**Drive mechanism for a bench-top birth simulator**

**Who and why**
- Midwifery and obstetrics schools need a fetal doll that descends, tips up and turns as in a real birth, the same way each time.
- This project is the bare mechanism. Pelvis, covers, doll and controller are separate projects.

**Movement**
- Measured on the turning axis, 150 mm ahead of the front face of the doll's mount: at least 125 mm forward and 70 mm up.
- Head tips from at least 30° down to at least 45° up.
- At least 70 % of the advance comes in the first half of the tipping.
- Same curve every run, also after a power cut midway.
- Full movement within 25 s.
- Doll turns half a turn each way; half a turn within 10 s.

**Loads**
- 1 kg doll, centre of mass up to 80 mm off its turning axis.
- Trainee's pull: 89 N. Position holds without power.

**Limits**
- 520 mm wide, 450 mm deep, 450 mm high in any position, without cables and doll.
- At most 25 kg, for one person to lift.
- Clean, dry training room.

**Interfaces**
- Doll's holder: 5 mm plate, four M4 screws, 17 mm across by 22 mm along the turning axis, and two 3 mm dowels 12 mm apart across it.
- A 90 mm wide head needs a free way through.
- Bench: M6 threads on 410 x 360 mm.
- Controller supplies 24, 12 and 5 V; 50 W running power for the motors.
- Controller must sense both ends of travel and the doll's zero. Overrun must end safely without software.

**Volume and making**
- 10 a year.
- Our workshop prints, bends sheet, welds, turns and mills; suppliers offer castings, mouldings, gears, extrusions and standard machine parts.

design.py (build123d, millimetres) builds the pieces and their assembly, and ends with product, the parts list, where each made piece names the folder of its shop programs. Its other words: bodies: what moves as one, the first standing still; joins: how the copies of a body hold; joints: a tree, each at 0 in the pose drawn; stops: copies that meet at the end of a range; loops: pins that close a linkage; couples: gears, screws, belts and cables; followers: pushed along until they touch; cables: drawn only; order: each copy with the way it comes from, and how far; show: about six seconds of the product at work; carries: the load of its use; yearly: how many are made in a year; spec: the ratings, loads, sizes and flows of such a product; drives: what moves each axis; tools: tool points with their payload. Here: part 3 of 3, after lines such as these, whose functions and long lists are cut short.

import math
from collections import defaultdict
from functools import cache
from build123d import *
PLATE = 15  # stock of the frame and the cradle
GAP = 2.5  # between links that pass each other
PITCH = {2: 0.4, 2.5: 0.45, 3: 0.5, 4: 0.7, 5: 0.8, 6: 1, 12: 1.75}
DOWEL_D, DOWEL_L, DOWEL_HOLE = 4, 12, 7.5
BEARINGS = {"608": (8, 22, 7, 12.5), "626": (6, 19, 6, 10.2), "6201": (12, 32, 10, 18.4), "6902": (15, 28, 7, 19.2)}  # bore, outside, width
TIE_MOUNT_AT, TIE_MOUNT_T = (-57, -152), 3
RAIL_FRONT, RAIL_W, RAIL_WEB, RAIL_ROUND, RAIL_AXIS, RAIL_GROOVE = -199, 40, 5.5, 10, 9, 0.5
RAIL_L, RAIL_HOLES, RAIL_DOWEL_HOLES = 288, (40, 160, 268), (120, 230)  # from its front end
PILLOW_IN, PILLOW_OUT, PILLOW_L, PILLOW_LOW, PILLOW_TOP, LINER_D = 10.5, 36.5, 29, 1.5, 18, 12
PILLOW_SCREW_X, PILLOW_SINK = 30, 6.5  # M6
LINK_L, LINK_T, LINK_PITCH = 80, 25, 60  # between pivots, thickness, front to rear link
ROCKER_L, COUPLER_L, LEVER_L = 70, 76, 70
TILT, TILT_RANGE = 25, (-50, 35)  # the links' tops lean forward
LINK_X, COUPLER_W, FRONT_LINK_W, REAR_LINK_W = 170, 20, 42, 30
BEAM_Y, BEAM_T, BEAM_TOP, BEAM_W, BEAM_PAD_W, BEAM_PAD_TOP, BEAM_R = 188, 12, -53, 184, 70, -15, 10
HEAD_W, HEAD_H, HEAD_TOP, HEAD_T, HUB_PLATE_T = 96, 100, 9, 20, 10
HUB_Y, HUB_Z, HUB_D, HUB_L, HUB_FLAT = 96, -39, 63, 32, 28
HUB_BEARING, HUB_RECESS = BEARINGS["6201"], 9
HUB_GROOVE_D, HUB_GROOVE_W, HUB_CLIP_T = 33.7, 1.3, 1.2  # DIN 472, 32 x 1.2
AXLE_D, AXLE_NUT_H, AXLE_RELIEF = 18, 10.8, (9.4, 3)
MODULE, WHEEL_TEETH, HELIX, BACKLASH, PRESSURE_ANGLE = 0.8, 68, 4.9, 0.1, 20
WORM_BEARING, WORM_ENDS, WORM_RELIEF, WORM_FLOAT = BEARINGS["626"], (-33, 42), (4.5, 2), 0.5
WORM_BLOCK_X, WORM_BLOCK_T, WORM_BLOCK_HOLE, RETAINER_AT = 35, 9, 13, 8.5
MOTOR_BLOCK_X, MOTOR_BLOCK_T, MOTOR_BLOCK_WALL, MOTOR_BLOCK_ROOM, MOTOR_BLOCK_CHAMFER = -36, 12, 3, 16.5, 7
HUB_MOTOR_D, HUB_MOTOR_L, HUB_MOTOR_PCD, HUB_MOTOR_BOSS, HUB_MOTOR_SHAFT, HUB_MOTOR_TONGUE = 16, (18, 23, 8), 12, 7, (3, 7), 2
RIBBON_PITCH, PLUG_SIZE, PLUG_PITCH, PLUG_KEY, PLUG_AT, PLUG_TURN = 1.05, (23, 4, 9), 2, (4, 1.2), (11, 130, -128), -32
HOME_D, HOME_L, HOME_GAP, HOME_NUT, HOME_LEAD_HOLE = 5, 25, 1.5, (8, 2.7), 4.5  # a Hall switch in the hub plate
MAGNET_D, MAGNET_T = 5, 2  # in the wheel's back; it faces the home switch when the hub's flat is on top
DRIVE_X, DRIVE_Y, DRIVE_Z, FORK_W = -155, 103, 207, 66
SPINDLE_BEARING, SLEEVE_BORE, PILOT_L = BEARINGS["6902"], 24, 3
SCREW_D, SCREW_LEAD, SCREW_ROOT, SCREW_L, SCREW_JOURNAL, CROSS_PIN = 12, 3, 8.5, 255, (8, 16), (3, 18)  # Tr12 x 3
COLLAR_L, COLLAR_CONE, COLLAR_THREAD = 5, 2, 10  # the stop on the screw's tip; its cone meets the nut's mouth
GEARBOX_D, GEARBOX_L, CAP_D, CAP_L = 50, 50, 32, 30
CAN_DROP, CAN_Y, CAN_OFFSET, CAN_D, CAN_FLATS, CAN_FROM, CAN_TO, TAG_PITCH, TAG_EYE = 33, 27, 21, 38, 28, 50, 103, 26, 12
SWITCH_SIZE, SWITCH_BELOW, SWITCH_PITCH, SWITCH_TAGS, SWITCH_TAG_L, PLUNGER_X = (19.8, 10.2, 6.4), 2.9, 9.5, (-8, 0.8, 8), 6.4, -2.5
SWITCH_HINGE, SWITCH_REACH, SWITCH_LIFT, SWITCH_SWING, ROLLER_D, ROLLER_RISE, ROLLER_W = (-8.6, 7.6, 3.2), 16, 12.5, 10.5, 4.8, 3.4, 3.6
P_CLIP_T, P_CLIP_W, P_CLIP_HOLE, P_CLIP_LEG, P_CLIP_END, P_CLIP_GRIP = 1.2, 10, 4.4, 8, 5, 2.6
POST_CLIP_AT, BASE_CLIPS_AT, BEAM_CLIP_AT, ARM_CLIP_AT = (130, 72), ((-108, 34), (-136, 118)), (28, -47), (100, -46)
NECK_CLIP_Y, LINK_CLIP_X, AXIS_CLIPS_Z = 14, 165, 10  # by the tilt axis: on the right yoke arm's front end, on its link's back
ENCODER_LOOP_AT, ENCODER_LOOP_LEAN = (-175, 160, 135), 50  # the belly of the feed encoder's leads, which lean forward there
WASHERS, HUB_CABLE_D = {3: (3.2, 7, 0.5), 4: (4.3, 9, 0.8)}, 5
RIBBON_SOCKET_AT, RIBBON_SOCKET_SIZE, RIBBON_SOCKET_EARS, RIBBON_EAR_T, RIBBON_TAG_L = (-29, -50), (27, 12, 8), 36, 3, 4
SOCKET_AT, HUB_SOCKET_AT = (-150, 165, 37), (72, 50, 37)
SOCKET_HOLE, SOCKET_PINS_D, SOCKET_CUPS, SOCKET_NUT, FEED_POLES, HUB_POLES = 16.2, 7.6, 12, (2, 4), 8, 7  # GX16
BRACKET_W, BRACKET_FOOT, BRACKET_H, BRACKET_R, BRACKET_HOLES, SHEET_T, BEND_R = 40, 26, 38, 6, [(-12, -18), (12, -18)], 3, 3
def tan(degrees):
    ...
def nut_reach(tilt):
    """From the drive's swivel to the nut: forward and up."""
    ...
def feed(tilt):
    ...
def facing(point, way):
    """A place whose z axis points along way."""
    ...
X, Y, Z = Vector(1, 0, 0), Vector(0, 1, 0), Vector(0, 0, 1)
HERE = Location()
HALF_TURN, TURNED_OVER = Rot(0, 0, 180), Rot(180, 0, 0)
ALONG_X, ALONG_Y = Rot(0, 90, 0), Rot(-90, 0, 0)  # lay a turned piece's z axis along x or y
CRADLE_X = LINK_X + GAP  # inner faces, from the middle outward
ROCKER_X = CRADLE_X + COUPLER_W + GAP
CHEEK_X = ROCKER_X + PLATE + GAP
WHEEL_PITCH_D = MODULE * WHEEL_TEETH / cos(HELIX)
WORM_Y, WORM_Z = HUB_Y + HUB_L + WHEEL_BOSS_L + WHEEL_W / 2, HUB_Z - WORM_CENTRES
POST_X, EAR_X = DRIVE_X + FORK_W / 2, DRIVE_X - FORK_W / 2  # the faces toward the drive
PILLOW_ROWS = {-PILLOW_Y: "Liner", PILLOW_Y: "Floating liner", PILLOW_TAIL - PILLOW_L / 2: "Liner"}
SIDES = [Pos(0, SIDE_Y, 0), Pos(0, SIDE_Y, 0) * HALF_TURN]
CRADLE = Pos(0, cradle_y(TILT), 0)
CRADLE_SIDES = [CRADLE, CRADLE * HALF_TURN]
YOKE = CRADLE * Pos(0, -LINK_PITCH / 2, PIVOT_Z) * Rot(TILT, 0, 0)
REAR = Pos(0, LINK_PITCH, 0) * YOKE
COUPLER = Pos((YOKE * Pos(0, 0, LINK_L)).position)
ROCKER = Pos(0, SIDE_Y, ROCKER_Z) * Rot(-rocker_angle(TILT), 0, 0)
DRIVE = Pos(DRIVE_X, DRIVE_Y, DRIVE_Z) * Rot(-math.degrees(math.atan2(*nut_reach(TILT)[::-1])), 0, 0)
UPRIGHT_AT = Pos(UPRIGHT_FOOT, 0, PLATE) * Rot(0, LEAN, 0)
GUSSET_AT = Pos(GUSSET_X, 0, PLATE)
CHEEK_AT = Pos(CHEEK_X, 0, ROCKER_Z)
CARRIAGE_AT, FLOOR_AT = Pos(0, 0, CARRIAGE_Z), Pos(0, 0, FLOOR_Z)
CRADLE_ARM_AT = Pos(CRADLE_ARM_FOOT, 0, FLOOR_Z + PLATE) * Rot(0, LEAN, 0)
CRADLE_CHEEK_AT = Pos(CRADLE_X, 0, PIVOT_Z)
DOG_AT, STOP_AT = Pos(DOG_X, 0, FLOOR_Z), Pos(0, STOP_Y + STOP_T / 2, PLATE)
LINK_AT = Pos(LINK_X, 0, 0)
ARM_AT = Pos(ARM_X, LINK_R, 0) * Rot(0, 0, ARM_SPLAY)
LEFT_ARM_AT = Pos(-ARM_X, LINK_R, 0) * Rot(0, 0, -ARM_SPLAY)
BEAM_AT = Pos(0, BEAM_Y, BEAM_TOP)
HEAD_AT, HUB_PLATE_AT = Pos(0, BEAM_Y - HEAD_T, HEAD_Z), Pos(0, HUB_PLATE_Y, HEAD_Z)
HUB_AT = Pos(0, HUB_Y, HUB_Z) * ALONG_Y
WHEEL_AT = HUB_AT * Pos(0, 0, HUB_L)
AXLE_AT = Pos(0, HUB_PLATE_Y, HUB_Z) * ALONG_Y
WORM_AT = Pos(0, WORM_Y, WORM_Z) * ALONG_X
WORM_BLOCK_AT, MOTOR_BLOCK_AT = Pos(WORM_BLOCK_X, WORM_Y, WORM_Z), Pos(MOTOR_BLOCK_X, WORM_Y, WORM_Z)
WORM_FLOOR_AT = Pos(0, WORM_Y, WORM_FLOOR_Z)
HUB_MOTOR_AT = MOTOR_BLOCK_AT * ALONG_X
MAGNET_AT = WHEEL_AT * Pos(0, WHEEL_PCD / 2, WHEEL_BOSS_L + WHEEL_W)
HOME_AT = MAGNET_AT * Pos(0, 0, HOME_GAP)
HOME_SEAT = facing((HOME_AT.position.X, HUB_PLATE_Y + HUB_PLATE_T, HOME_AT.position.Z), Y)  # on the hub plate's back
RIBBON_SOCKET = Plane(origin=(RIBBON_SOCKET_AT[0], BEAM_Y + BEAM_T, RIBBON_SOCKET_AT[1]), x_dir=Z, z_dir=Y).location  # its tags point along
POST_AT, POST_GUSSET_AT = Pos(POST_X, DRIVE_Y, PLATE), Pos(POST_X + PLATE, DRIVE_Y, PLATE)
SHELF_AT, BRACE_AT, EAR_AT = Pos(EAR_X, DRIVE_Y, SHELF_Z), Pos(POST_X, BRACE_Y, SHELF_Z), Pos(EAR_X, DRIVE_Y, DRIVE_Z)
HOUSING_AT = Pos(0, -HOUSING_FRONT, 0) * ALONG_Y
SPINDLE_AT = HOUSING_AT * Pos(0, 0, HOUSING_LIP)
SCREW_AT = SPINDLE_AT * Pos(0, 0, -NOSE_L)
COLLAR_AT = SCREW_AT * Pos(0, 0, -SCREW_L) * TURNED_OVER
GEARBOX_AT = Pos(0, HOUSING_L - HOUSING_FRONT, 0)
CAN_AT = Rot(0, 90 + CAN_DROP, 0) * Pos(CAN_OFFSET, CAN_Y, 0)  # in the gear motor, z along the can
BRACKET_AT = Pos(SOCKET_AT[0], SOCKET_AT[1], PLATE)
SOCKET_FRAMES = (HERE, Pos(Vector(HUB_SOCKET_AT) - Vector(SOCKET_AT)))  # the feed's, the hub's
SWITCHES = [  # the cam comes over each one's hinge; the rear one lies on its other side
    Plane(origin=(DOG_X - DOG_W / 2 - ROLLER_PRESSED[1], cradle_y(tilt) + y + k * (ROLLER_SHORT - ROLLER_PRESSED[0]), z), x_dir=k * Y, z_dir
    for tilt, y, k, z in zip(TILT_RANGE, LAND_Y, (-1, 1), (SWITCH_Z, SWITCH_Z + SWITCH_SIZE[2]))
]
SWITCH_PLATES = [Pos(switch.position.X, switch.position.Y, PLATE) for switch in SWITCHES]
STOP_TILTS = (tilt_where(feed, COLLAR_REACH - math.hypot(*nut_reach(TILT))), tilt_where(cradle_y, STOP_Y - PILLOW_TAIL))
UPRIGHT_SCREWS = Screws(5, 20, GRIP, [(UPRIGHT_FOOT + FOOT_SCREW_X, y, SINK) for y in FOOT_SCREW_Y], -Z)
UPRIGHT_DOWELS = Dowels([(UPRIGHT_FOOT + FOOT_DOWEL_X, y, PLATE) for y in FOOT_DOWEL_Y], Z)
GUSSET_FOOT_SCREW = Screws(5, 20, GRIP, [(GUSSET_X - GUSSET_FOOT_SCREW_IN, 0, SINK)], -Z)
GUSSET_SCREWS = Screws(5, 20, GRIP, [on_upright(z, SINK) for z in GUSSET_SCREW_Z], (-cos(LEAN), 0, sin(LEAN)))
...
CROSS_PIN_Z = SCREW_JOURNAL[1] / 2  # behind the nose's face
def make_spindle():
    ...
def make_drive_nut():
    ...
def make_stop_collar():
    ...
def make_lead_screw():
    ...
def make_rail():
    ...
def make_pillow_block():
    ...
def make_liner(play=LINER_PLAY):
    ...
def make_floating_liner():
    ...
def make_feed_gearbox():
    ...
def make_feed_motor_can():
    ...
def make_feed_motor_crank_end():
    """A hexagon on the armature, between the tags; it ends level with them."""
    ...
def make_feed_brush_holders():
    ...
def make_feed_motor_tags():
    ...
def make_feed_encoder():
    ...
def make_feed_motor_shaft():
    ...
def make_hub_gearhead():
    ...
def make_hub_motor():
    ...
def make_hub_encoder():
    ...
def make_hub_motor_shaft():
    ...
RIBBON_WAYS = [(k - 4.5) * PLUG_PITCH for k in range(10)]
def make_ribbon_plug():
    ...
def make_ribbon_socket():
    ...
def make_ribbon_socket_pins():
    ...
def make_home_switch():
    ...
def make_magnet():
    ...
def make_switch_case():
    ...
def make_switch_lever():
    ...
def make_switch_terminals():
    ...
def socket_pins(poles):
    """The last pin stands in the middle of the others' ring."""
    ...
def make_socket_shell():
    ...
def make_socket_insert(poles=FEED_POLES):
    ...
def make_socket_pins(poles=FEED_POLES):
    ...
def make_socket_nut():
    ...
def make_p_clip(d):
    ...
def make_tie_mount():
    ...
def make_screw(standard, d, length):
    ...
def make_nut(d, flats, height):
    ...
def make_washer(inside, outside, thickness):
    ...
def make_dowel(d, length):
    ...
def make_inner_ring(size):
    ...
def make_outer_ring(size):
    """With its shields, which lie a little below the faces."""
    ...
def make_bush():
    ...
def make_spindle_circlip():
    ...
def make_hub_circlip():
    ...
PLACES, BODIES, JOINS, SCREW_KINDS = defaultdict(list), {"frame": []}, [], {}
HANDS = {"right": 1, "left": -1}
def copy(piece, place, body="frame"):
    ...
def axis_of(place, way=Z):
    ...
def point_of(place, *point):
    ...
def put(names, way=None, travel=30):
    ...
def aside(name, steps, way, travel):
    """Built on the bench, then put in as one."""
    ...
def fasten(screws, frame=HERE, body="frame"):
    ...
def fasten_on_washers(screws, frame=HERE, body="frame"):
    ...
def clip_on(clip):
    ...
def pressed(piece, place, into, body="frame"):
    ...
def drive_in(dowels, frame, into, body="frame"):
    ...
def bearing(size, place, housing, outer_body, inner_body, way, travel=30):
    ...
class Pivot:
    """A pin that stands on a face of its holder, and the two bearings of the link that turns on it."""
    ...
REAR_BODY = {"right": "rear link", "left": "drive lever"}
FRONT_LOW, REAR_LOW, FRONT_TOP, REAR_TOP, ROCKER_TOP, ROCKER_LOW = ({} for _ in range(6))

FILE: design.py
for hand, k in HANDS.items():
    FRONT_LOW[hand] = Pivot("Long pin", YOKE, (k * CRADLE_X, 0, 0), -k * X, "cradle", "yoke")
    REAR_LOW[hand] = Pivot("Middle pin", REAR, (k * CRADLE_X, 0, 0), -k * X, "cradle", REAR_BODY[hand])
    FRONT_TOP[hand] = Pivot("Long pin", COUPLER, (k * CRADLE_X, 0, 0), -k * X, f"{hand} coupler", "yoke")
    REAR_TOP[hand] = Pivot("Middle pin", COUPLER, (k * CRADLE_X, LINK_PITCH, 0), -k * X, f"{hand} coupler", REAR_BODY[hand])
    ROCKER_TOP[hand] = Pivot("Short pin", COUPLER, (k * (ROCKER_X - GAP), COUPLER_L, 0), k * X, f"{hand} coupler", f"{hand} rocker")
    ROCKER_LOW[hand] = Pivot("Short pin", ROCKER, (k * (CHEEK_X - GAP), 0, 0), k * X, f"{hand} rocker", "frame")
SOCKET = Pos(SOCKET_AT) * ALONG_Y
NUT = DRIVE * Pos(0, -math.hypot(*nut_reach(TILT)), 0) * ALONG_X
PLUG = YOKE * Pos(PLUG_AT) * Rot(0, PLUG_TURN, 0)


def fit_base():
    steps = [put(copy("Base", HERE)), drive_in(RAIL_DOWELS, HERE, "Base-1"), drive_in(STOP_DOWELS, HERE, "Base-1")]
    slide = [copy("Rail", Pos(0, RAIL_FRONT, PLATE))]
    slide += [copy(piece, CRADLE * Pos(0, y, PLATE) * turn, "cradle") for y, liner in PILLOW_ROWS.items() for turn in (HERE, HALF_TURN) for piece in ("Pillow block", liner)]
    steps += [put(slide, Z), put([copy("Large washer M5", seat * Pos(0, 0, -1)) for seat in RAIL_SCREWS.seats], Z), fasten(RAIL_SCREWS)]
    steps += [put(copy("Rail stop", STOP_AT), Z), fasten(STOP_SCREWS)]
    for plate, place, limit in zip(SWITCH_PLATES, SWITCHES, ("front", "rear")):
        steps += [put(copy("Switch plate", plate), Z), *fasten_on_washers(SLOT_SCREWS, plate)]
        steps += [put([copy("Switch case", place), copy("Switch terminals", place), copy("Switch lever", place, f"{limit} switch")], Z), fasten(SWITCH_SCREWS, plate)]
    steps += [put(copy("Tie mount", Pos(*TIE_MOUNT_AT, PLATE)), Z), fasten(TIE_MOUNT_SCREW)]
    for frame, name in zip(SOCKET_FRAMES, ("Socket", "Hub socket")):
        steps += [put(copy("Socket bracket", frame * BRACKET_AT), Z), fasten(BRACKET_SCREWS, frame)]
        shell = copy(f"{name} shell", frame * SOCKET)
        socket = [shell, pressed(f"{name} insert", frame * SOCKET, shell), copy(f"{name} pins", frame * SOCKET)]  # its maker fixes the insert
        steps += [put(socket, -Y, 40), put(copy(f"{name} nut", frame * SOCKET * Pos(0, 0, SHEET_T - SOCKET_NUT[0])), Y)]
    for side, hand in zip(SIDES, HANDS):
        steps.append(drive_in(UPRIGHT_DOWELS, side, "Base-1"))
        bar = copy("Upright", side * UPRIGHT_AT)
        upright = [put(bar), drive_in(CHEEK_DOWELS, side, bar), put(copy("Gusset", side * GUSSET_AT), axis_of(side, X)), fasten(GUSSET_SCREWS, side)]
        steps += [*aside(f"{hand} upright", upright, Z, 30), fasten(UPRIGHT_SCREWS, side), fasten(GUSSET_FOOT_SCREW, side)]
    return steps


def fit_drive():
    post, wide = copy("Post", POST_AT), SPINDLE_BEARING[2]
    steps = [drive_in(POST_DOWELS, HERE, "Base-1"), put(post, Z), fasten(POST_FOOT_SCREWS), drive_in(SHELF_DOWEL, HERE, post)]
    steps += [put(copy("Post gusset", POST_GUSSET_AT), Z), fasten(POST_GUSSET_SCREW), fasten(POST_GUSSET_FOOT_SCREW)]
    steps.append(put(pressed("Bush", facing((POST_X, DRIVE_Y, DRIVE_Z), -X), post), -X))
    housing, spindle, back = copy("Drive housing", DRIVE * HOUSING_AT, "drive"), DRIVE * SPINDLE_AT, axis_of(DRIVE, Y)
    drive = [put(housing), *[put(pressed("Trunnion", DRIVE * seat, housing, "drive"), axis_of(seat)) for seat in TRUNNIONS]]
    drive += [bearing("6902", spindle * Pos(0, 0, z), housing, "drive", "screw", Z, 40) for z in (0, wide)]
    drive += [put(copy("Spindle", spindle, "screw"), axis_of(DRIVE, -Y), 40), put(copy("Spindle circlip", spindle * Pos(0, 0, 2 * wide), "screw"), back)]
    drive.append(put(copy("Thrust sleeve", spindle * Pos(0, 0, 2 * wide), "drive"), back))
    motor = [copy(part, DRIVE * GEARBOX_AT, "drive") for part in ("Feed gearbox", "Feed motor can", "Feed brush holders", "Feed motor tags", "Feed motor crank end", "Feed encoder")]
    drive += [put([*motor, copy("Feed motor shaft", DRIVE * GEARBOX_AT, "screw")], back), fasten(GEARBOX_SCREWS, DRIVE, "drive")]
    steps += aside("drive", drive, -X, 130)
    shelf = [put(copy("Brace", BRACE_AT)), put(copy("Shelf", SHELF_AT), Z), fasten(BRACE_TOP_SCREW), drive_in(EAR_DOWEL, HERE, "Shelf-1")]
    steps += [*aside("shelf", shelf, -X, 70), fasten(SHELF_SCREW), fasten(BRACE_SCREWS)]
    ear = copy("Ear", EAR_AT)
    return steps + [*aside("ear", [put(ear), put(pressed("Bush", facing((EAR_X, DRIVE_Y, DRIVE_Z), X), ear), X)], -X, 30), fasten(EAR_SCREWS)]

def fit_cradle():
    steps = [put(copy("Carriage plate", CRADLE * CARRIAGE_AT, "cradle"), Z), fasten(PILLOW_SCREWS, CRADLE, "cradle"), drive_in(FLOOR_DOWELS, CRADLE, "Carriage plate-1", "cradle")]
    floor = copy("Cradle floor", CRADLE * FLOOR_AT, "cradle")
    cradle = [put(floor), drive_in(DOG_DOWELS, CRADLE, floor, "cradle"), put(copy("Switch dog", CRADLE * DOG_AT, "cradle"), -Z), fasten(DOG_SCREWS, CRADLE, "cradle")]
    for side, hand in zip(CRADLE_SIDES, HANDS):
        arm = copy("Right cradle arm" if hand == "right" else "Cradle arm", side * CRADLE_ARM_AT, "cradle")
        cradle += [drive_in(CRADLE_ARM_DOWELS, side, floor, "cradle"), put(arm, Z), fasten(CRADLE_ARM_SCREWS, side, "cradle"), drive_in(CRADLE_CHEEK_DOWELS, side, arm, "cradle")]
        cradle += [put(copy("Cradle cheek", side * CRADLE_CHEEK_AT, "cradle"), axis_of(side, X)), fasten(CRADLE_CHEEK_SCREWS, side, "cradle")]
        cradle += FRONT_LOW[hand].pin(PLATE) + REAR_LOW[hand].pin(PLATE)
    return steps + [*aside("cradle", cradle, Z, 200), fasten(FLOOR_SCREWS, CRADLE, "cradle")]


def fit_links(hand, side):
    k, turned = HANDS[hand], Rot(side.orientation)
    link = copy(f"{hand.title()} front link", YOKE * Pos(k * LINK_X, 0, 0), "yoke")
    front = [put(link), *FRONT_LOW[hand].bearings(link), *FRONT_TOP[hand].bearings(link)]
    if hand == "right":
        front += clip_on(LINK_CLIP)
    steps = aside(f"{hand} front link", front, -k * X, 60) + FRONT_LOW[hand].close()
    body, place = REAR_BODY[hand], REAR * turned * LINK_AT
    link = copy(body.capitalize(), place, body)
    rear = [put(link), *REAR_LOW[hand].bearings(link), *REAR_TOP[hand].bearings(link)]
    if hand == "left":
        rear += [put(copy("Drive nut", NUT, "nut"), X), put(copy("Lever plate", place, body), X), fasten(LEVER_SCREWS, place, body)]
    steps += aside(body, rear, -k * X, 50) + REAR_LOW[hand].close()
    coupler = [put(copy("Coupler", COUPLER * Rot(0, 90 - 90 * k, 0) * Pos(CRADLE_X, 0, 0), f"{hand} coupler"))]
    coupler += [step for pivot in (FRONT_TOP, REAR_TOP, ROCKER_TOP) for step in pivot[hand].pin(COUPLER_W)]
    steps += aside(f"{hand} coupler", coupler, k * X, 60) + FRONT_TOP[hand].close() + REAR_TOP[hand].close()
    rocker = copy("Rocker", ROCKER * turned * Pos(ROCKER_X, 0, 0), f"{hand} rocker")
    steps += aside(f"{hand} rocker", [put(rocker), *ROCKER_TOP[hand].bearings(rocker), *ROCKER_LOW[hand].pin(PLATE)], k * X, 40) + ROCKER_TOP[hand].close()
    cheek = copy("Cheek", side * CHEEK_AT)
    return steps + aside(f"{hand} cheek", [put(cheek), *ROCKER_LOW[hand].bearings(cheek)], k * X, 40) + [fasten(CHEEK_SCREWS, side)] + ROCKER_LOW[hand].close()


def fit_yoke():
    back, front, below = axis_of(YOKE, Y), axis_of(YOKE, -Y), axis_of(YOKE, -Z)
    steps = []
    for hand, place, link_end, beam_end in zip(("Right", "Left"), (ARM_AT, LEFT_ARM_AT), LINK_ENDS, BEAM_ENDS):
        arm = copy(f"{hand} yoke arm", YOKE * place, "yoke")
        arm_on = aside("right yoke arm", [put(arm), *clip_on(NECK_CLIP)], back, 30) if hand == "Right" else [put(arm, back)]
        steps += [drive_in(ARM_DOWEL, YOKE * link_end, f"{hand} front link-1", "yoke"), *arm_on, fasten(ARM_SCREWS, YOKE * link_end, "yoke")]
        steps.append(drive_in(BEAM_DOWEL, YOKE * beam_end, arm, "yoke"))
    beam = copy("Cross beam", YOKE * BEAM_AT, "yoke")
    steps += [put(beam, back), *[fasten(BEAM_SCREWS, YOKE * beam_end, "yoke") for beam_end in BEAM_ENDS], drive_in(HEAD_DOWELS, YOKE, beam, "yoke")]

    hub, seat = copy("Hub", YOKE * HUB_AT, "hub"), YOKE * HUB_AT * Pos(0, 0, HUB_RECESS)
    rotor = [put(hub), put(copy("Hub circlip", seat * Pos(0, 0, -HUB_CLIP_T), "hub"), front)]
    rotor += [bearing("6201", seat * Pos(0, 0, z), hub, "hub", "yoke", Z, 40) for z in (0, HUB_BEARING[2])]
    wheel, magnet = copy("Worm wheel", YOKE * WHEEL_AT, "hub"), copy("Magnet", YOKE * MAGNET_AT * Pos(0, 0, -MAGNET_T), "hub")
    JOINS.append([magnet, wheel, "glue"])
    rotor += [put(wheel, back), fasten(WHEEL_SCREWS, YOKE, "hub"), put(magnet, back)]

    axle, worm = YOKE * AXLE_AT, YOKE * WORM_AT
    motor = [copy(part, YOKE * HUB_MOTOR_AT, "yoke") for part in ("Hub gearhead", "Hub motor", "Hub encoder")] + [copy("Hub motor shaft", YOKE * HUB_MOTOR_AT, "worm")]
    block, motor_block = copy("Worm block", YOKE * WORM_BLOCK_AT, "yoke"), copy("Motor block", YOKE * MOTOR_BLOCK_AT, "yoke")
    gearing = [put(motor_block), put(motor, -X), fasten(HUB_MOTOR_SCREWS, YOKE, "yoke")]
    gearing.append(bearing("626", worm * Pos(0, 0, MOTOR_BLOCK_X + MOTOR_BLOCK_T - WORM_BEARING[2]), motor_block, "yoke", "worm", Z))
    gearing += [put(copy("Worm", worm, "worm"), X), *aside("worm block", [put(block), bearing("626", worm * Pos(0, 0, WORM_SHOULDER), block, "yoke", "worm", Z)], X, 30)]
    gearing += [put(copy("Nut M6", worm * Pos(0, 0, WORM_BLOCK_X), "worm"), X), put(copy("Worm floor", YOKE * WORM_FLOOR_AT, "yoke"), below)]
    gearing += [fasten(screws, YOKE, "yoke") for screws in WORM_FLOOR_SCREWS]

    plate = copy("Hub plate", YOKE * HUB_PLATE_AT, "yoke")
    head = [put(plate), *[drive_in(dowels, YOKE, plate, "yoke") for dowels in BLOCK_DOWELS]]
    head += [put(copy("Hub axle", axle, "yoke"), front), put(copy("Nut M12", axle * Pos(0, 0, HUB_PLATE_T), "yoke"), back)]
    head += [*aside("worm drive", gearing, front, 80), *[fasten(screws, YOKE, "yoke") for screws in BLOCK_SCREWS]]
    group, onto_axle = aside("hub", rotor, front, 70)
    head += [group, {**onto_axle, "lead": round(math.pi * WHEEL_PITCH_D / tan(HELIX)), "at": point_of(axle)}]  # the wheel winds into the worm along its teeth
    head += [put(copy("Nut M12", axle * Pos(0, 0, AXLE_FRONT - AXLE_NUT_H), "yoke"), front)]
    head += [put(copy("Home switch", YOKE * HOME_AT, "yoke"), back), put(copy("Thin nut M5", YOKE * HOME_SEAT, "yoke"), back)]
    head += [drive_in(HUB_PLATE_DOWELS, YOKE, plate, "yoke"), put(copy("Head block", YOKE * HEAD_AT, "yoke"), back), fasten(HUB_PLATE_SCREWS, YOKE, "yoke")]
    head += fasten_on_washers(RETAINER_SCREWS, YOKE, "yoke")
    steps += [*aside("head", head, front, 150), fasten(HEAD_SCREWS, YOKE, "yoke"), put(copy("Ribbon plug", PLUG, "yoke"), below)]
    socket = [copy(part, YOKE * RIBBON_SOCKET, "yoke") for part in ("Ribbon socket", "Ribbon socket pins")]
    return steps + [put(socket, back), fasten(RIBBON_SOCKET_SCREWS, YOKE, "yoke")]


def fit_lead_screw():
    place = DRIVE * SCREW_AT
    pin = place * facing((0, -CROSS_PIN[1] / 2, CROSS_PIN_Z), Y)
    screwed_in = {**put(copy("Lead screw", place, "screw"), axis_of(DRIVE, -Y), 180), "lead": SCREW_LEAD, "at": point_of(place)}
    steps = [screwed_in, put(pressed("Dowel 3x18", pin, "Spindle-1", "screw"), axis_of(DRIVE), 30)]
    return steps + [put(copy("Stop collar", DRIVE * COLLAR_AT, "screw"), axis_of(DRIVE, -Y)), fasten(COLLAR_SCREW, DRIVE, "screw")]


def fit_clips():
    return [step for clip in (POST_CLIP, *BASE_CLIPS, BEAM_CLIP, ARM_CLIP, *CRADLE_CLIPS, LOOP_CLIP, SOCKET_CLIP) for step in clip_on(clip)]


# Screws and nuts are set with medium threadlocker; the lead screw and the worm are greased.
# Last, each limit switch is set on its slots with the cradle at that end of the stroke, where both screws are open from above.
ORDER = fit_base() + fit_drive() + fit_cradle() + fit_links("right", SIDES[0]) + fit_links("left", SIDES[1]) + fit_yoke() + fit_lead_screw() + fit_clips()


def copies(piece, shape):
    return [place * shape for place in PLACES[piece]]


if __name__ == "__main__":
    assembly = Compound(children=[
        *copies("Base", make_base()),  # Base
        *copies("Socket bracket", make_socket_bracket()),  # Socket bracket
        *copies("Rail stop", make_rail_stop()),  # Rail stop
        *copies("Switch plate", make_switch_plate()),  # Switch plate
        *copies("Upright", make_upright()),  # Upright
        *copies("Gusset", make_gusset()),  # Gusset
        *copies("Post", make_post()),  # Post
        *copies("Post gusset", make_post_gusset()),  # Post gusset
        *copies("Drive housing", make_drive_housing()),  # Drive housing
        *copies("Trunnion", make_trunnion()),  # Trunnion
        *copies("Spindle", make_spindle()),  # Spindle
        *copies("Thrust sleeve", make_thrust_sleeve()),  # Thrust sleeve
        *copies("Brace", make_brace()),  # Brace
        *copies("Shelf", make_shelf()),  # Shelf
        *copies("Ear", make_ear()),  # Ear
        *copies("Carriage plate", make_carriage_plate()),  # Carriage plate
        *copies("Cradle floor", make_cradle_floor()),  # Cradle floor
        *copies("Switch dog", make_switch_dog()),  # Switch dog
        *copies("Right cradle arm", make_right_cradle_arm()),  # Right cradle arm
        *copies("Cradle arm", make_cradle_arm()),  # Cradle arm
        *copies("Cradle cheek", make_cradle_cheek()),  # Cradle cheek
        *copies("Long pin", make_long_pin()),  # Long pin
        *copies("Middle pin", make_middle_pin()),  # Middle pin
        *copies("Right front link", make_right_front_link()),  # Right front link
        *copies("Long sleeve", make_long_sleeve()),  # Long sleeve
        *copies("Pin washer", make_pin_washer()),  # Pin washer
        *copies("Rear link", make_rear_link()),  # Rear link
        *copies("Short sleeve", make_short_sleeve()),  # Short sleeve
        *copies("Coupler", make_coupler()),  # Coupler
        *copies("Short pin", make_short_pin()),  # Short pin
        *copies("Rocker", make_rocker()),  # Rocker
        *copies("Cheek", make_cheek()),  # Cheek
        *copies("Left front link", make_left_front_link()),  # Left front link
        *copies("Drive lever", make_drive_lever()),  # Drive lever
        *copies("Drive nut", make_drive_nut()),  # Drive nut
        *copies("Stop collar", make_stop_collar()),  # Stop collar
        *copies("Lever plate", make_lever_plate()),  # Lever plate
        *copies("Right yoke arm", make_right_yoke_arm()),  # Right yoke arm
        *copies("Left yoke arm", make_left_yoke_arm()),  # Left yoke arm
        *copies("Cross beam", make_cross_beam()),  # Cross beam
        *copies("Hub", make_hub()),  # Hub
        *copies("Worm wheel", make_worm_wheel()),  # Worm wheel
        *copies("Worm block", make_worm_block()),  # Worm block
        *copies("Motor block", make_motor_block()),  # Motor block
        *copies("Worm", make_worm()),  # Worm
        *copies("Worm floor", make_worm_floor()),  # Worm floor
        *copies("Hub plate", make_hub_plate()),  # Hub plate
        *copies("Hub axle", make_hub_axle()),  # Hub axle
        *copies("Head block", make_head_block()),  # Head block
        *copies("Bearing 608 inner ring", make_inner_ring("608")),  # Bearing 608 inner ring
        *copies("Bearing 608 outer ring", make_outer_ring("608")),  # Bearing 608 outer ring
        *copies("Bearing 6201 inner ring", make_inner_ring("6201")),  # Bearing 6201 inner ring
        *copies("Bearing 6201 outer ring", make_outer_ring("6201")),  # Bearing 6201 outer ring
        *copies("Bearing 626 inner ring", make_inner_ring("626")),  # Bearing 626 inner ring
        *copies("Bearing 626 outer ring", make_outer_ring("626")),  # Bearing 626 outer ring
        *copies("Bearing 6902 inner ring", make_inner_ring("6902")),  # Bearing 6902 inner ring
        *copies("Bearing 6902 outer ring", make_outer_ring("6902")),  # Bearing 6902 outer ring
        *copies("Bush", make_bush()),  # Bush
        *copies("Button screw M3x6", make_screw("ISO7380", 3, 6)),  # Button screw M3x6
        *copies("Button screw M5x10", make_screw("ISO7380", 5, 10)),  # Button screw M5x10
        *copies("Cap screw M2x8", make_screw("ISO4762", 2, 8)),  # Cap screw M2x8
        *copies("Cap screw M2x10", make_screw("ISO4762", 2, 10)),  # Cap screw M2x10
        *copies("Cap screw M3x8", make_screw("ISO4762", 3, 8)),  # Cap screw M3x8
        *copies("Cap screw M3x10", make_screw("ISO4762", 3, 10)),  # Cap screw M3x10
        *copies("Cap screw M3x20", make_screw("ISO4762", 3, 20)),  # Cap screw M3x20
        *copies("Cap screw M4x10", make_screw("ISO4762", 4, 10)),  # Cap screw M4x10
        *copies("Cap screw M4x12", make_screw("ISO4762", 4, 12)),  # Cap screw M4x12
        *copies("Cap screw M4x16", make_screw("ISO4762", 4, 16)),  # Cap screw M4x16
        *copies("Cap screw M4x35", make_screw("ISO4762", 4, 35)),  # Cap screw M4x35
        *copies("Cap screw M5x10", make_screw("ISO4762", 5, 10)),  # Cap screw M5x10
        *copies("Cap screw M5x14", make_screw("ISO4762", 5, 14)),  # Cap screw M5x14
        *copies("Cap screw M5x16", make_screw("ISO4762", 5, 16)),  # Cap screw M5x16
        *copies("Cap screw M5x20", make_screw("ISO4762", 5, 20)),  # Cap screw M5x20
        *copies("Cap screw M5x30", make_screw("ISO4762", 5, 30)),  # Cap screw M5x30
        *copies("Cap screw M6x16", make_screw("ISO4762", 6, 16)),  # Cap screw M6x16
        *copies("Countersunk screw M3x8", make_screw("ISO10642", 3, 8)),  # Countersunk screw M3x8
        *copies("Countersunk screw M4x12", make_screw("ISO10642", 4, 12)),  # Countersunk screw M4x12
        *copies("Dowel 3x18", make_dowel(*CROSS_PIN)),  # Dowel 3x18
        *copies("Dowel 4x12", make_dowel(DOWEL_D, DOWEL_L)),  # Dowel 4x12
        *copies("Feed brush holders", make_feed_brush_holders()),  # Feed brush holders
        *copies("Feed encoder", make_feed_encoder()),  # Feed encoder
        *copies("Feed gearbox", make_feed_gearbox()),  # Feed gearbox
        *copies("Feed motor can", make_feed_motor_can()),  # Feed motor can
        *copies("Feed motor crank end", make_feed_motor_crank_end()),  # Feed motor crank end
        *copies("Feed motor shaft", make_feed_motor_shaft()),  # Feed motor shaft
        *copies("Feed motor tags", make_feed_motor_tags()),  # Feed motor tags
        *copies("Floating liner", make_floating_liner()),  # Floating liner
        *copies("Home switch", make_home_switch()),  # Home switch
        *copies("Hub circlip", make_hub_circlip()),  # Hub circlip
        *copies("Hub encoder", make_hub_encoder()),  # Hub encoder
        *copies("Hub gearhead", make_hub_gearhead()),  # Hub gearhead
        *copies("Hub motor shaft", make_hub_motor_shaft()),  # Hub motor shaft
        *copies("Hub motor", make_hub_motor()),  # Hub motor
        *copies("Hub socket insert", make_socket_insert(HUB_POLES)),  # Hub socket insert
        *copies("Hub socket nut", make_socket_nut()),  # Hub socket nut
        *copies("Hub socket pins", make_socket_pins(HUB_POLES)),  # Hub socket pins
        *copies("Hub socket shell", make_socket_shell()),  # Hub socket shell
        *copies("Large washer M5", make_washer(5.3, 15, 1)),  # Large washer M5
        *copies("Lead screw", make_lead_screw()),  # Lead screw
        *copies("Liner", make_liner()),  # Liner
        *copies("Magnet", make_magnet()),  # Magnet
        *copies("Nut M12", make_nut(12, 18, AXLE_NUT_H)),  # Nut M12
        *copies("Nut M6", make_nut(6, 10, 5.2)),  # Nut M6
        *copies("P-clip 3", make_p_clip(3)),  # P-clip 3
        *copies("P-clip 5", make_p_clip(5)),  # P-clip 5
        *copies("Pillow block", make_pillow_block()),  # Pillow block
        *copies("Rail", make_rail()),  # Rail
        *copies("Ribbon plug", make_ribbon_plug()),  # Ribbon plug
        *copies("Ribbon socket", make_ribbon_socket()),  # Ribbon socket
        *copies("Ribbon socket pins", make_ribbon_socket_pins()),  # Ribbon socket pins
        *copies("Socket insert", make_socket_insert()),  # Socket insert
        *copies("Socket nut", make_socket_nut()),  # Socket nut
        *copies("Socket pins", make_socket_pins()),  # Socket pins
        *copies("Socket shell", make_socket_shell()),  # Socket shell
        *copies("Spindle circlip", make_spindle_circlip()),  # Spindle circlip
        *copies("Switch case", make_switch_case()),  # Switch case
        *copies("Switch lever", make_switch_lever()),  # Switch lever
        *copies("Switch terminals", make_switch_terminals()),  # Switch terminals
        *copies("Thin nut M5", make_nut(HOME_D, *HOME_NUT)),  # Thin nut M5
        *copies("Tie mount", make_tie_mount()),  # Tie mount
        *copies("Washer M3", make_washer(*WASHERS[3])),  # Washer M3
        *copies("Washer M4", make_washer(*WASHERS[4])),  # Washer M4
    ])


# ---------------------------------------------------------------- wiring
def way_point(body, frame, point, way):
    return [body, point_of(frame, *point), axis_of(frame, Vector(way).normalized())]


def ribbon_core(k, colour):
    """One of the ten cores, k from the ribbon's middle."""
    run = [((-79.5, WORM_Y - 4, WORM_Z + 6.9), (0, -0.5, 0.86), (-1, 0, 0)), ((-70, 131, -55), (1, -0.1, -0.1), (0, -0.45, 0.89)),
           ((-50, 129, -63), (0.8, -0.08, -0.6), (0.6, 0, 0.8)), ((-33, 127.5, -75), (0.85, 0, -0.55), (0.55, 0, 0.85)), ((-11, 127.5, -88), (0.8, 0, -0.6), (0.6, 0, 0.8))]
    through = [way_point("yoke", YOKE, Vector(p) + Vector(across) * k * RIBBON_PITCH, way) for p, way, across in run]
    through += [way_point("yoke", PLUG, (k * pitch, 0, z), -Z) for pitch, z in ((RIBBON_PITCH, 13), (PLUG_PITCH, 0))]
    return {"d": 1, "finish": f"{colour} plastic", "through": through}


def fixed(point, way):
    return way_point("frame", HERE, point, way)


def to_socket(pin, frame=HERE, poles=FEED_POLES):
    return [way_point("frame", frame * SOCKET, (*socket_pins(poles)[pin - 1], -SOCKET_CUPS - run), Z) for run in (4, 0)]


def through_clip(clip, x=0, z=0, way=-1):
    """At x, z from the middle of the bundle, along the clip's y axis (way 1) or against it."""
    return [way_point(clip.body, clip.frame * clip.place, (x, k * way * P_CLIP_W / 2, clip.d / 2 + P_CLIP_T + z), way * Y) for k in (-1, 1)]


def switch_tag(switch, tag, way=Z):
    return fixed((SWITCHES[switch] * Pos(SWITCH_TAGS[tag], 2 - SWITCH_BELOW - SWITCH_TAG_L, SWITCH_SIZE[2] / 2)).position + 1.6 * Z, way)


def switch_lead(switch, tag, run, x, z, pin):
    """From a tag along the base, round the post's foot and to the socket."""
    corner = fixed((BASE_CLIPS_AT[1][0] - x, BASE_CLIPS_AT[0][1] + 24, PLATE + 2.7 + z), Y)
    through = [switch_tag(switch, tag), *[fixed(*point) for point in run], *through_clip(BASE_CLIPS[0], x, z), corner, *through_clip(BASE_CLIPS[1], x, z), *to_socket(pin)]
    return {"d": 1.3, "finish": "blue plastic", "through": through}


def down_post(x, z, pin):
    """A slack loop from the swivelling drive to the clip on the post, and on to the socket."""
    return [fixed((-142 - z, 148 - x, 116), (0.4, -0.5, -1)), *through_clip(POST_CLIP, x, z), *to_socket(pin)]


def motor_lead(k, colour, pin):
    can = DRIVE * GEARBOX_AT * CAN_AT
    run = [((k * TAG_PITCH / 2, 0.4, CAN_TO + TAG_EYE), (0, 1, -0.5)), ((k * 8, CAN_FLATS / 2 + 3, CAN_TO - 4), -Z), ((k * 2 + 4, CAN_FLATS / 2 + 3, CAN_FROM + 14), -Z)]
    return {"d": 2, "finish": f"{colour} plastic", "through": [way_point("drive", can, p, way) for p, way in run] + down_post(k * 1.02, -1, pin)}


def encoder_lead(x, z, colour, pin):
    """145 long from its outlet to the post's clip: the belly takes up the drive's swivel."""
    outlet = way_point("drive", DRIVE * GEARBOX_AT, (-z, GEARBOX_L + CAP_L / 2 - x, -CAP_D / 2), -Z)
    belly = way_point("frame", Pos(ENCODER_LOOP_AT) * Rot(-ENCODER_LOOP_LEAN, 0, 0), (-z, -x, 0), -Z)
    return {"d": 1.3, "finish": f"{colour} plastic", "through": [outlet, belly, *through_clip(POST_CLIP, x, z), *to_socket(pin)]}


def ribbon_tag(way, off=0):
    """On the end of a tag of the ribbon's socket, or so far from it; the ways are numbered from 1."""
    _, deep, high = RIBBON_SOCKET_SIZE
    return way_point("yoke", YOKE * RIBBON_SOCKET, (RIBBON_WAYS[way - 1], deep / 2 + RIBBON_TAG_L + off, high / 2), Y)


def home_lead():
    """Three cores in one sheath, out through head block and beam, to the tags of the ribbon's socket."""
    x, _, z = HOME_AT.position
    through = [way_point("yoke", YOKE * HOME_AT, (0, 0, HOME_L), Z), way_point("yoke", YOKE, (x, BEAM_Y + BEAM_T, z), Y)]
    return {"d": 1.8, "finish": "grey plastic", "through": [*through, way_point("yoke", YOKE, (x - 8, BEAM_Y + BEAM_T + 7, z + 2), (-1, -0.1, 0.3)), [*ribbon_tag(3)[:2], [-1, 0, 0]]]}


def laid_bend(start, to, steps=6):
    """The points along one round bend, from a way point to a place on the same body."""
    body, point, way = start
    arc = Edge.make_tangent_arc(point, way, to)
    return [way_point(body, HERE, arc.position_at(k / steps), arc.tangent_at(k / steps)) for k in range(1, steps + 1)]


def hub_cable():
    """Flexible chain cable, clipped to yoke, cradle and base in turn, so that each of its two loops takes one motion only."""
    neck, link, upper, lower = through_clip(NECK_CLIP, way=1), through_clip(LINK_CLIP), *map(through_clip, CRADLE_CLIPS)
    loop_end, last = through_clip(LOOP_CLIP), through_clip(SOCKET_CLIP, way=1)
    # Fast on the yoke: over the beam, along the right arm, and round to the front link's back
    through = [way_point("yoke", YOKE * RIBBON_SOCKET, (3, RIBBON_SOCKET_SIZE[1] / 2 + RIBBON_TAG_L, RIBBON_SOCKET_SIZE[2] / 2), Y), *through_clip(BEAM_CLIP, way=-1)]
    through += [way_point("yoke", YOKE, (102, 178, -44), (0.6, -0.8, 0)), *through_clip(ARM_CLIP), way_point("yoke", YOKE, (130.5, 48, -28), (0.2, -0.75, 0.65))]
    through += [*neck, *laid_bend(neck[1], link[0][1]), link[1]]
    # The tilt's loop, 130 between its clips, hangs under the links and inside the cradle's cheek
    through += [way_point("yoke", YOKE, (LINK_CLIP_X, 16.5, -4), (0, 0.1, -1)), way_point("cradle", CRADLE, (161, 0, 195), (-0.3, 1.1, -1)), *upper]
    # Fast on the cradle's arm
    through += laid_bend(upper[1], (Vector(upper[1][1]) + Vector(lower[0][1])) / 2, 4)
    through += [*laid_bend(through[-1], lower[0][1], 4), lower[1]]
    # The slide's loop, 205 between its clips, stands behind the cradle and rolls on the base
    through += [fixed(*point) for point in (((108, 31, 97), (-0.1, 0.9, -0.4)), ((108, 61, 59), (0.1, 0, -1)), ((113, 31, 22), (0.1, -0.95, -0.3)))]
    # Fast on the base
    through += [*loop_end, *laid_bend(loop_end[1], last[0][1]), last[1], way_point("frame", SOCKET_FRAMES[1] * SOCKET, (0, 0, -SOCKET_CUPS), Z)]
    return {"d": HUB_CABLE_D, "finish": "grey plastic", "through": through}


def made(name, material="aluminium 6061-T6", finish="aluminium", **more):
    return {name: {"folder": name.lower().replace(" ", "_"), "material": material, "finish": finish, **more}}


def bought(name, sold_as, material, finish, grams, **more):
    return {name: {"bought": sold_as, "material": material, "finish": finish, "grams": grams, **more}}


def thread(male, d, pitch, a, b):
    return {"male": male, "d": d, "pitch": pitch, "from": list(a), "to": list(b)}


def gx16(name, poles):
    sold_as = f"GX aviation connector, 16 mm panel socket, {poles} pins, 125 V, 5 A"
    return {
        **bought(f"{name} shell", sold_as, "zinc alloy, nickel plated", "nickel", 9.6, threads=[thread(True, 16, 1, (0, 0, 0), (0, 0, 11.5))]),
        **bought(f"{name} insert", sold_as, "phenolic", "black plastic", 1.2),
        **bought(f"{name} pins", sold_as, "brass, silver plated", "brass", 0.9),
        **bought(f"{name} nut", sold_as, "brass, nickel plated", "nickel", 1.4, threads=[thread(False, 16, 1, *[(0, 0, z) for z in SOCKET_NUT])]),
    }


def hinge(name, on, moves, frame, x, **more):
    return {"name": name, "type": "hinge", "on": on, "moves": moves, "at": point_of(frame, x, 0, 0), "axis": [1, 0, 0], **more}


ALUMINIUM = [
    "Base", "Upright", "Gusset", "Cheek", "Post", "Post gusset", "Shelf", "Brace", "Ear", "Carriage plate", "Cradle floor", "Cradle arm", "Cradle cheek",
    "Switch dog", "Right front link", "Left front link", "Rear link", "Drive lever", "Lever plate", "Coupler", "Rocker", "Right yoke arm", "Left yoke arm",
    "Cross beam", "Head block", "Hub plate", "Hub", "Worm block", "Motor block", "Worm floor", "Drive housing", "Thrust sleeve", "Long sleeve", "Short sleeve",
    "Rail stop", "Switch plate",
]
STAINLESS = ("stainless steel 303", "stainless steel")
SLIDE = f"linear slide igus drylin W, rail WS-10-40 x {RAIL_L} with six pillow blocks WJ200UM-01-10, two of them floating"
FEED_MOTOR = "worm gear motor 24 V 200 rpm, at most 30 : 1, 0.6 N m, 1.8 A, with Hall encoder, tongued 8 mm shaft and a 4 mm hexagon on the armature's rear end"
HUB_MOTOR = "planetary gear motor 16 mm, 12 V, 280 rpm, 0.08 N m, 0.5 A, with tongued 3 mm shaft, encoder and ten-way ribbon"
SWITCH = "subminiature microswitch with lever, roller, 20 x 10, 5 A, solder"
RIBBON_CONNECTOR = "keyed socket with screw ears, 10 ways, 2 mm pitch, 2 A, solder tags"
GEARBOX_THREADS = [thread(False, 4, PITCH[4], p := (seat.position.X, 0, seat.position.Z), Vector(p) + Y * 10) for seat in GEARBOX_SCREWS.seats]

FEED_STROKE, FEED_RANGE = ([round(feed(tilt), 2) for tilt in reversed(tilts)] for tilts in (TILT_RANGE, STOP_TILTS))  # between the switches, between the stops

product = {
    "name": "Birth simulator mechanism",
    "yearly": 10,
    "pieces": {
        **{name: entry for piece in ALUMINIUM for name, entry in made(piece).items()},
        **{name: entry for piece in (*PINS, "Worm") for name, entry in made(piece, "alloy steel 42CrMo4", "blackened steel").items()},  # bar sold quenched and tempered
        **made("Pin washer", "alloy steel 42CrMo4", "steel"),
        **{name: entry for piece in ("Trunnion", "Spindle", "Stop collar") for name, entry in made(piece, *STAINLESS).items()},
        **made("Hub axle", *STAINLESS, threads=[thread(True, 12, PITCH[12], (0, 0, tip), (0, 0, z)) for tip, z in zip(AXLE_ENDS, (AXLE_RELIEFS[0][0], AXLE_RELIEFS[1][1]))]),
        **made("Worm wheel", "phosphor bronze", "#c9a75a bronze"),
        **made("Drive nut", "brass C360", "brass"),
        **made("Socket bracket", "aluminium 5052-H32"),
        **made("Right cradle arm"),
        **bought("Lead screw", "rolled lead screw Tr12 x 3, stainless, 255 long, with a drilled 8 mm journal and a tapped tip", "stainless steel 304", "stainless steel", 178,
                 threads=[thread(False, 4, PITCH[4], (0, 0, -SCREW_L), (0, 0, COLLAR_THREAD - SCREW_L))]),  # its supplier machines the ends
        **bought("Rail", SLIDE, "aluminium 6063-T6", "#1c1c1a anodised", 274),
        **bought("Pillow block", SLIDE, "zinc", "zinc", 40, threads=[thread(False, 6, PITCH[6], (PILLOW_SCREW_X, 0, PILLOW_TOP), (PILLOW_SCREW_X, 0, PILLOW_LOW))]),
        **bought("Liner", SLIDE, "acetal (POM)", "grey plastic", 1),
        **bought("Floating liner", SLIDE, "acetal (POM)", "grey plastic", 1),
        **bought("Feed gearbox", FEED_MOTOR, "zinc alloy", "zinc alloy", 240, threads=GEARBOX_THREADS),
        **bought("Feed motor can", FEED_MOTOR, "zinc steel", "#5c605e zinc", 210),
        **bought("Feed motor crank end", FEED_MOTOR, "steel", "steel", 1.1),
        **bought("Feed brush holders", FEED_MOTOR, "PBT-GF30", "black plastic", 1),
        **bought("Feed motor tags", FEED_MOTOR, "brass", "tin", 0.6),
        **bought("Feed encoder", FEED_MOTOR, "PA6", "#d8d2a8 plastic", 20),
        **bought("Feed motor shaft", FEED_MOTOR, "steel", "steel", 10),
        **bought("Hub gearhead", HUB_MOTOR, "steel", "steel", 20, threads=[thread(False, 2, PITCH[2], (0, k * HUB_MOTOR_PCD / 2, 0), (0, k * HUB_MOTOR_PCD / 2, -6)) for k in (-1, 1)]),
        **bought("Hub motor", HUB_MOTOR, "nickel steel", "nickel", 24),
        **bought("Hub encoder", HUB_MOTOR, "nickel steel", "nickel", 4),
        **bought("Hub motor shaft", HUB_MOTOR, "steel", "steel", 0.8),
        **bought("Ribbon plug", "keyed cable plug, 10 ways, 2 mm pitch, 2 A", "PA6", "dark grey plastic", 1),
        **bought("Ribbon socket", RIBBON_CONNECTOR, "PA6", "dark grey plastic", 2.5),
        **bought("Ribbon socket pins", RIBBON_CONNECTOR, "brass", "tin", 0.5),
        **bought("Home switch", "Hall sensor, M5 x 25 threaded barrel, 5 V, open collector, with lead", "stainless steel 303", "stainless steel", 3,
                 threads=[thread(True, HOME_D, PITCH[HOME_D], (0, 0, 0), (0, 0, HOME_L))]),
        "Magnet": {"bought": f"MAGNET {MAGNET_D}x{MAGNET_T}"},
        **bought("Switch case", SWITCH, "pbt", "black plastic", 1.3),
        **bought("Switch lever", SWITCH, "stainless steel 301", "stainless steel", 0.25),
        **bought("Switch terminals", SWITCH, "brass", "silver-plated", 0.28),
        **gx16("Socket", FEED_POLES),
        **gx16("Hub socket", HUB_POLES),
        **bought("Tie mount", "screw-on cable tie mount, nylon, M3", "PA6", "white plastic", 0.6),
        **{name: entry for d in (3, 5) for name, entry in bought(f"P-clip {d}", f"nylon P-clip {d} mm, 10 wide, M4, black", "pa6", "black plastic", 0.6, flexible=True).items()},
        **bought("Bush", "flanged plain bush iglidur GFM-1618-09, 16 x 18 x 9, flange 24, plastic", "filled pa6 with solid lubricant", "dark grey plastic", 1),
        **bought("Large washer M5", "large or penny washer ISO7093 M5, 15 x 1, zinc steel", "mild steel", "zinc steel", 1.21),
        **bought("Spindle circlip", "shaft circlip DIN 471 15 x 1, groove 14.3 x 1.1", "spring steel", "blackened spring steel", 0.72, flexible=True),
        **bought("Hub circlip", "bore circlip DIN 472 32 x 1.2, groove 33.7 x 1.3", "spring steel", "blackened spring steel", 2.2, flexible=True),
        **{f"Bearing {size} {ring} ring": {"bought": f"BEARING {size}"} for size in BEARINGS for ring in ("inner", "outer")},
        **{name: {"bought": standard, "finish": "zinc steel"} for name, standard in SCREW_KINDS.items()},
        **{f"Washer M{d}": {"bought": f"ISO7089 M{d}"} for d in (3, 4)},
        **{f"Nut M{d}": {"bought": f"ISO4032 M{d}"} for d in (6, 12)},
        "Thin nut M5": {"bought": "ISO4035 M5"},
        **{f"Dowel {size}": {"bought": f"ISO2338 {size}"} for size in ("4x12", "3x18")},
    },
    "bodies": BODIES,
    "joins": JOINS,
    "joints": [
        hinge("swivel", "frame", "drive", DRIVE, 0),
        {"name": "screw", "type": "hinge", "on": "drive", "moves": "screw", "at": point_of(DRIVE), "axis": axis_of(DRIVE, Y)},
        {"name": "feed", "type": "slide", "on": "drive", "moves": "nut", "at": point_of(NUT), "axis": axis_of(DRIVE, -Y), "range": FEED_RANGE},
        {"name": "slide", "type": "slide", "on": "frame", "moves": "cradle", "at": point_of(CRADLE, 0, 0, PLATE + RAIL_AXIS), "axis": [0, 1, 0]},
        hinge("tilt", "cradle", "yoke", YOKE, 0),
        *[hinge(REAR_BODY[hand], "cradle", REAR_BODY[hand], REAR, k * LINK_X) for hand, k in HANDS.items()],
        *[hinge(f"{hand} coupler", "yoke", f"{hand} coupler", COUPLER, k * LINK_X) for hand, k in HANDS.items()],
        *[hinge(f"{hand} rocker", "frame", f"{hand} rocker", ROCKER, k * CHEEK_X) for hand, k in HANDS.items()],
        {"name": "hub", "type": "hinge", "on": "yoke", "moves": "hub", "at": point_of(YOKE * HUB_AT, 0, 0, HUB_L / 2), "axis": axis_of(YOKE, Y), "range": [-180, 180]},
        hinge("worm", "yoke", "worm", YOKE * Pos(0, WORM_Y, WORM_Z), 0),
        *[{"name": f"{limit} switch", "type": "hinge", "on": "frame", "moves": f"{limit} switch", "at": point_of(place, *SWITCH_HINGE), "axis": axis_of(place, -Z), "range": [0, SWITCH_SWING]}
          for place, limit in zip(SWITCHES, ("front", "rear"))],
    ],
    "stops": [
        {"joint": "feed", "at": FEED_RANGE[0], "between": ["Pillow block-5", "Rail stop-1"]},
        {"joint": "feed", "at": FEED_RANGE[1], "between": ["Drive nut-1", "Stop collar-1"]},
    ],
    "loops": [
        {"between": ["drive lever", "nut"], "at": point_of(NUT), "axis": [1, 0, 0]},
        *[{"between": [pivot[hand].link_body, pivot[hand].body], "at": point_of(pivot[hand].at(GAP)), "axis": [1, 0, 0]} for pivot in (REAR_TOP, ROCKER_TOP) for hand in HANDS],
    ],
    "couples": [
        {"follows": "screw", "drive": "feed", "ratio": 360 / SCREW_LEAD, "between": ["Lead screw-1", "Drive nut-1"]},
        {"follows": "worm", "drive": "hub", "ratio": WHEEL_TEETH, "between": ["Worm-1", "Worm wheel-1"]},
    ],
    "followers": [{"joint": f"{limit} switch", "between": [f"Switch lever-{n}", "Switch dog-1"], "toward": -1} for n, limit in ((1, "front"), (2, "rear"))],
    "drives": [
        # 0.6 N m on Tr12 x 3 at 33 % gives 410 N; 200 rpm gives 10 mm/s. Screw and worm gear lock themselves.
        # A trainee's pull, the weights and the liners' friction of 0.25 ask 230 N at most between the switches.
        {"joint": "feed", "by": ["Feed gearbox-1", "Feed motor shaft-1"], "rated": 400, "peak": 800, "speed": 10},
        # 0.08 N m through 68 : 1 at 22 %, with the grease worn thin, gives 1.2 N m; 280 rpm gives 24.7 degrees a second. The worm locks itself.
        {"joint": "hub", "by": ["Hub gearhead-1", "Hub motor shaft-1"], "rated": 1.1, "peak": 2.2, "speed": 24},
    ],
    "tools": [{"on": "Hub-1", "at": point_of(YOKE * HUB_AT, 0, -HUB_FLAT, HUB_L / 2), "payload_kg": 1}],
    # The controller is a box of its own: fused mains inlet, supplies, both H-bridges, and a latching stop button that cuts the 24 V and 12 V rails.
    # The links are open and can trap a finger, so the drives run only while the instructor holds a button down.
    # The feed draws its peak current only to start: beyond 1.8 A in motion, the controller stops it and backs it off 10 mm.
    # 24 V, fused 4 A: H-bridge 1 (limited to 3.6 A) - socket pins 4 and 5 - red and black leads, 0.75 mm2 - feed motor's tags.
    # 12 V, fused 1 A: H-bridge 2 (limited to 1 A) - hub socket pins 1 and 2 - hub cable, 7 x 0.14 mm2 - ribbon socket - cores 1, 2 and 9, 10 - hub motor.
    # 5 V, 0.2 A: socket pins 8 (5 V), 1 (0 V), 3 and 6 (A, B) - feed encoder; hub socket pins 3 to 6 - hub cable - ribbon cores 3 to 6 - hub encoder (5 V, 0 V, A, B).
    # Limit inputs: socket pin 2 - front switch, pin 7 - rear switch; both normally closed to 0 V on pin 1. There are no brakes and no fans.
    # Home input: hub socket pin 7 - hub cable - home switch, which takes 5 V and 0 V from the ribbon socket's tags. The cable's screen goes to core 8 and the socket's shell.
    "cables": [
        *[ribbon_core(4.5 - n, colour) for n, colour in enumerate(("brown", "red", "orange", "yellow", "green", "blue", "#6a3fa0", "grey", "white", "black"))],
        hub_cable(),
        home_lead(),
        motor_lead(-1, "red", 4),
        motor_lead(1, "black", 5),
        *[encoder_lead(*core) for core in ((1.7, 0.55, "yellow", 3), (0.66, 1.55, "brown", 1), (-0.66, 1.55, "orange", 8), (-1.7, 0.55, "white", 6))],
        {"d": 1.3, "finish": "blue plastic", "through": [switch_tag(0, 0), fixed((-80, -18, 33), Y), fixed((-80, 38, 33), Y), switch_tag(1, 0, -Z)]},
        switch_lead(0, 2, [((-82, -35, 32), Y), ((-84, 12, 19), Y)], 0.7, -0.4, 2),
        switch_lead(1, 0, [((-87, 44, 31), (-1, -0.5, 0))], 0, 0.8, 1),
        switch_lead(1, 2, [((-85, 56, 33), (-0.7, -1, 0))], -0.7, -0.4, 7),
    ],
    "order": ORDER,
    "show": [
        {"move": {"feed": FEED_STROKE[0]}, "seconds": 0.8},
        {"move": {"feed": 60, "hub": 90}, "seconds": 1.6},
        {"move": {"feed": FEED_STROKE[1], "hub": -95}, "seconds": 2},
        {"move": {"feed": 0, "hub": 0}, "seconds": 2},
    ],
    # It stands free; before a trainee pulls, four M6 screws fix the base to the bench
    "carries": [{"on": ["Hub-1"], "newtons": 89, "way": axis_of(YOKE, -Y)}],  # a trainee's pull
    "spec": {
        "grams": 18000,
        "volts": 24,
        "watts": 50,
        "work": [{"drive": "feed", "by": "motor", "out": "tilt", "travel": round(STOP_TILTS[1] - STOP_TILTS[0]), "newtons": 12000, "rated": 400}],  # 89 N along the hub's path
    },
}
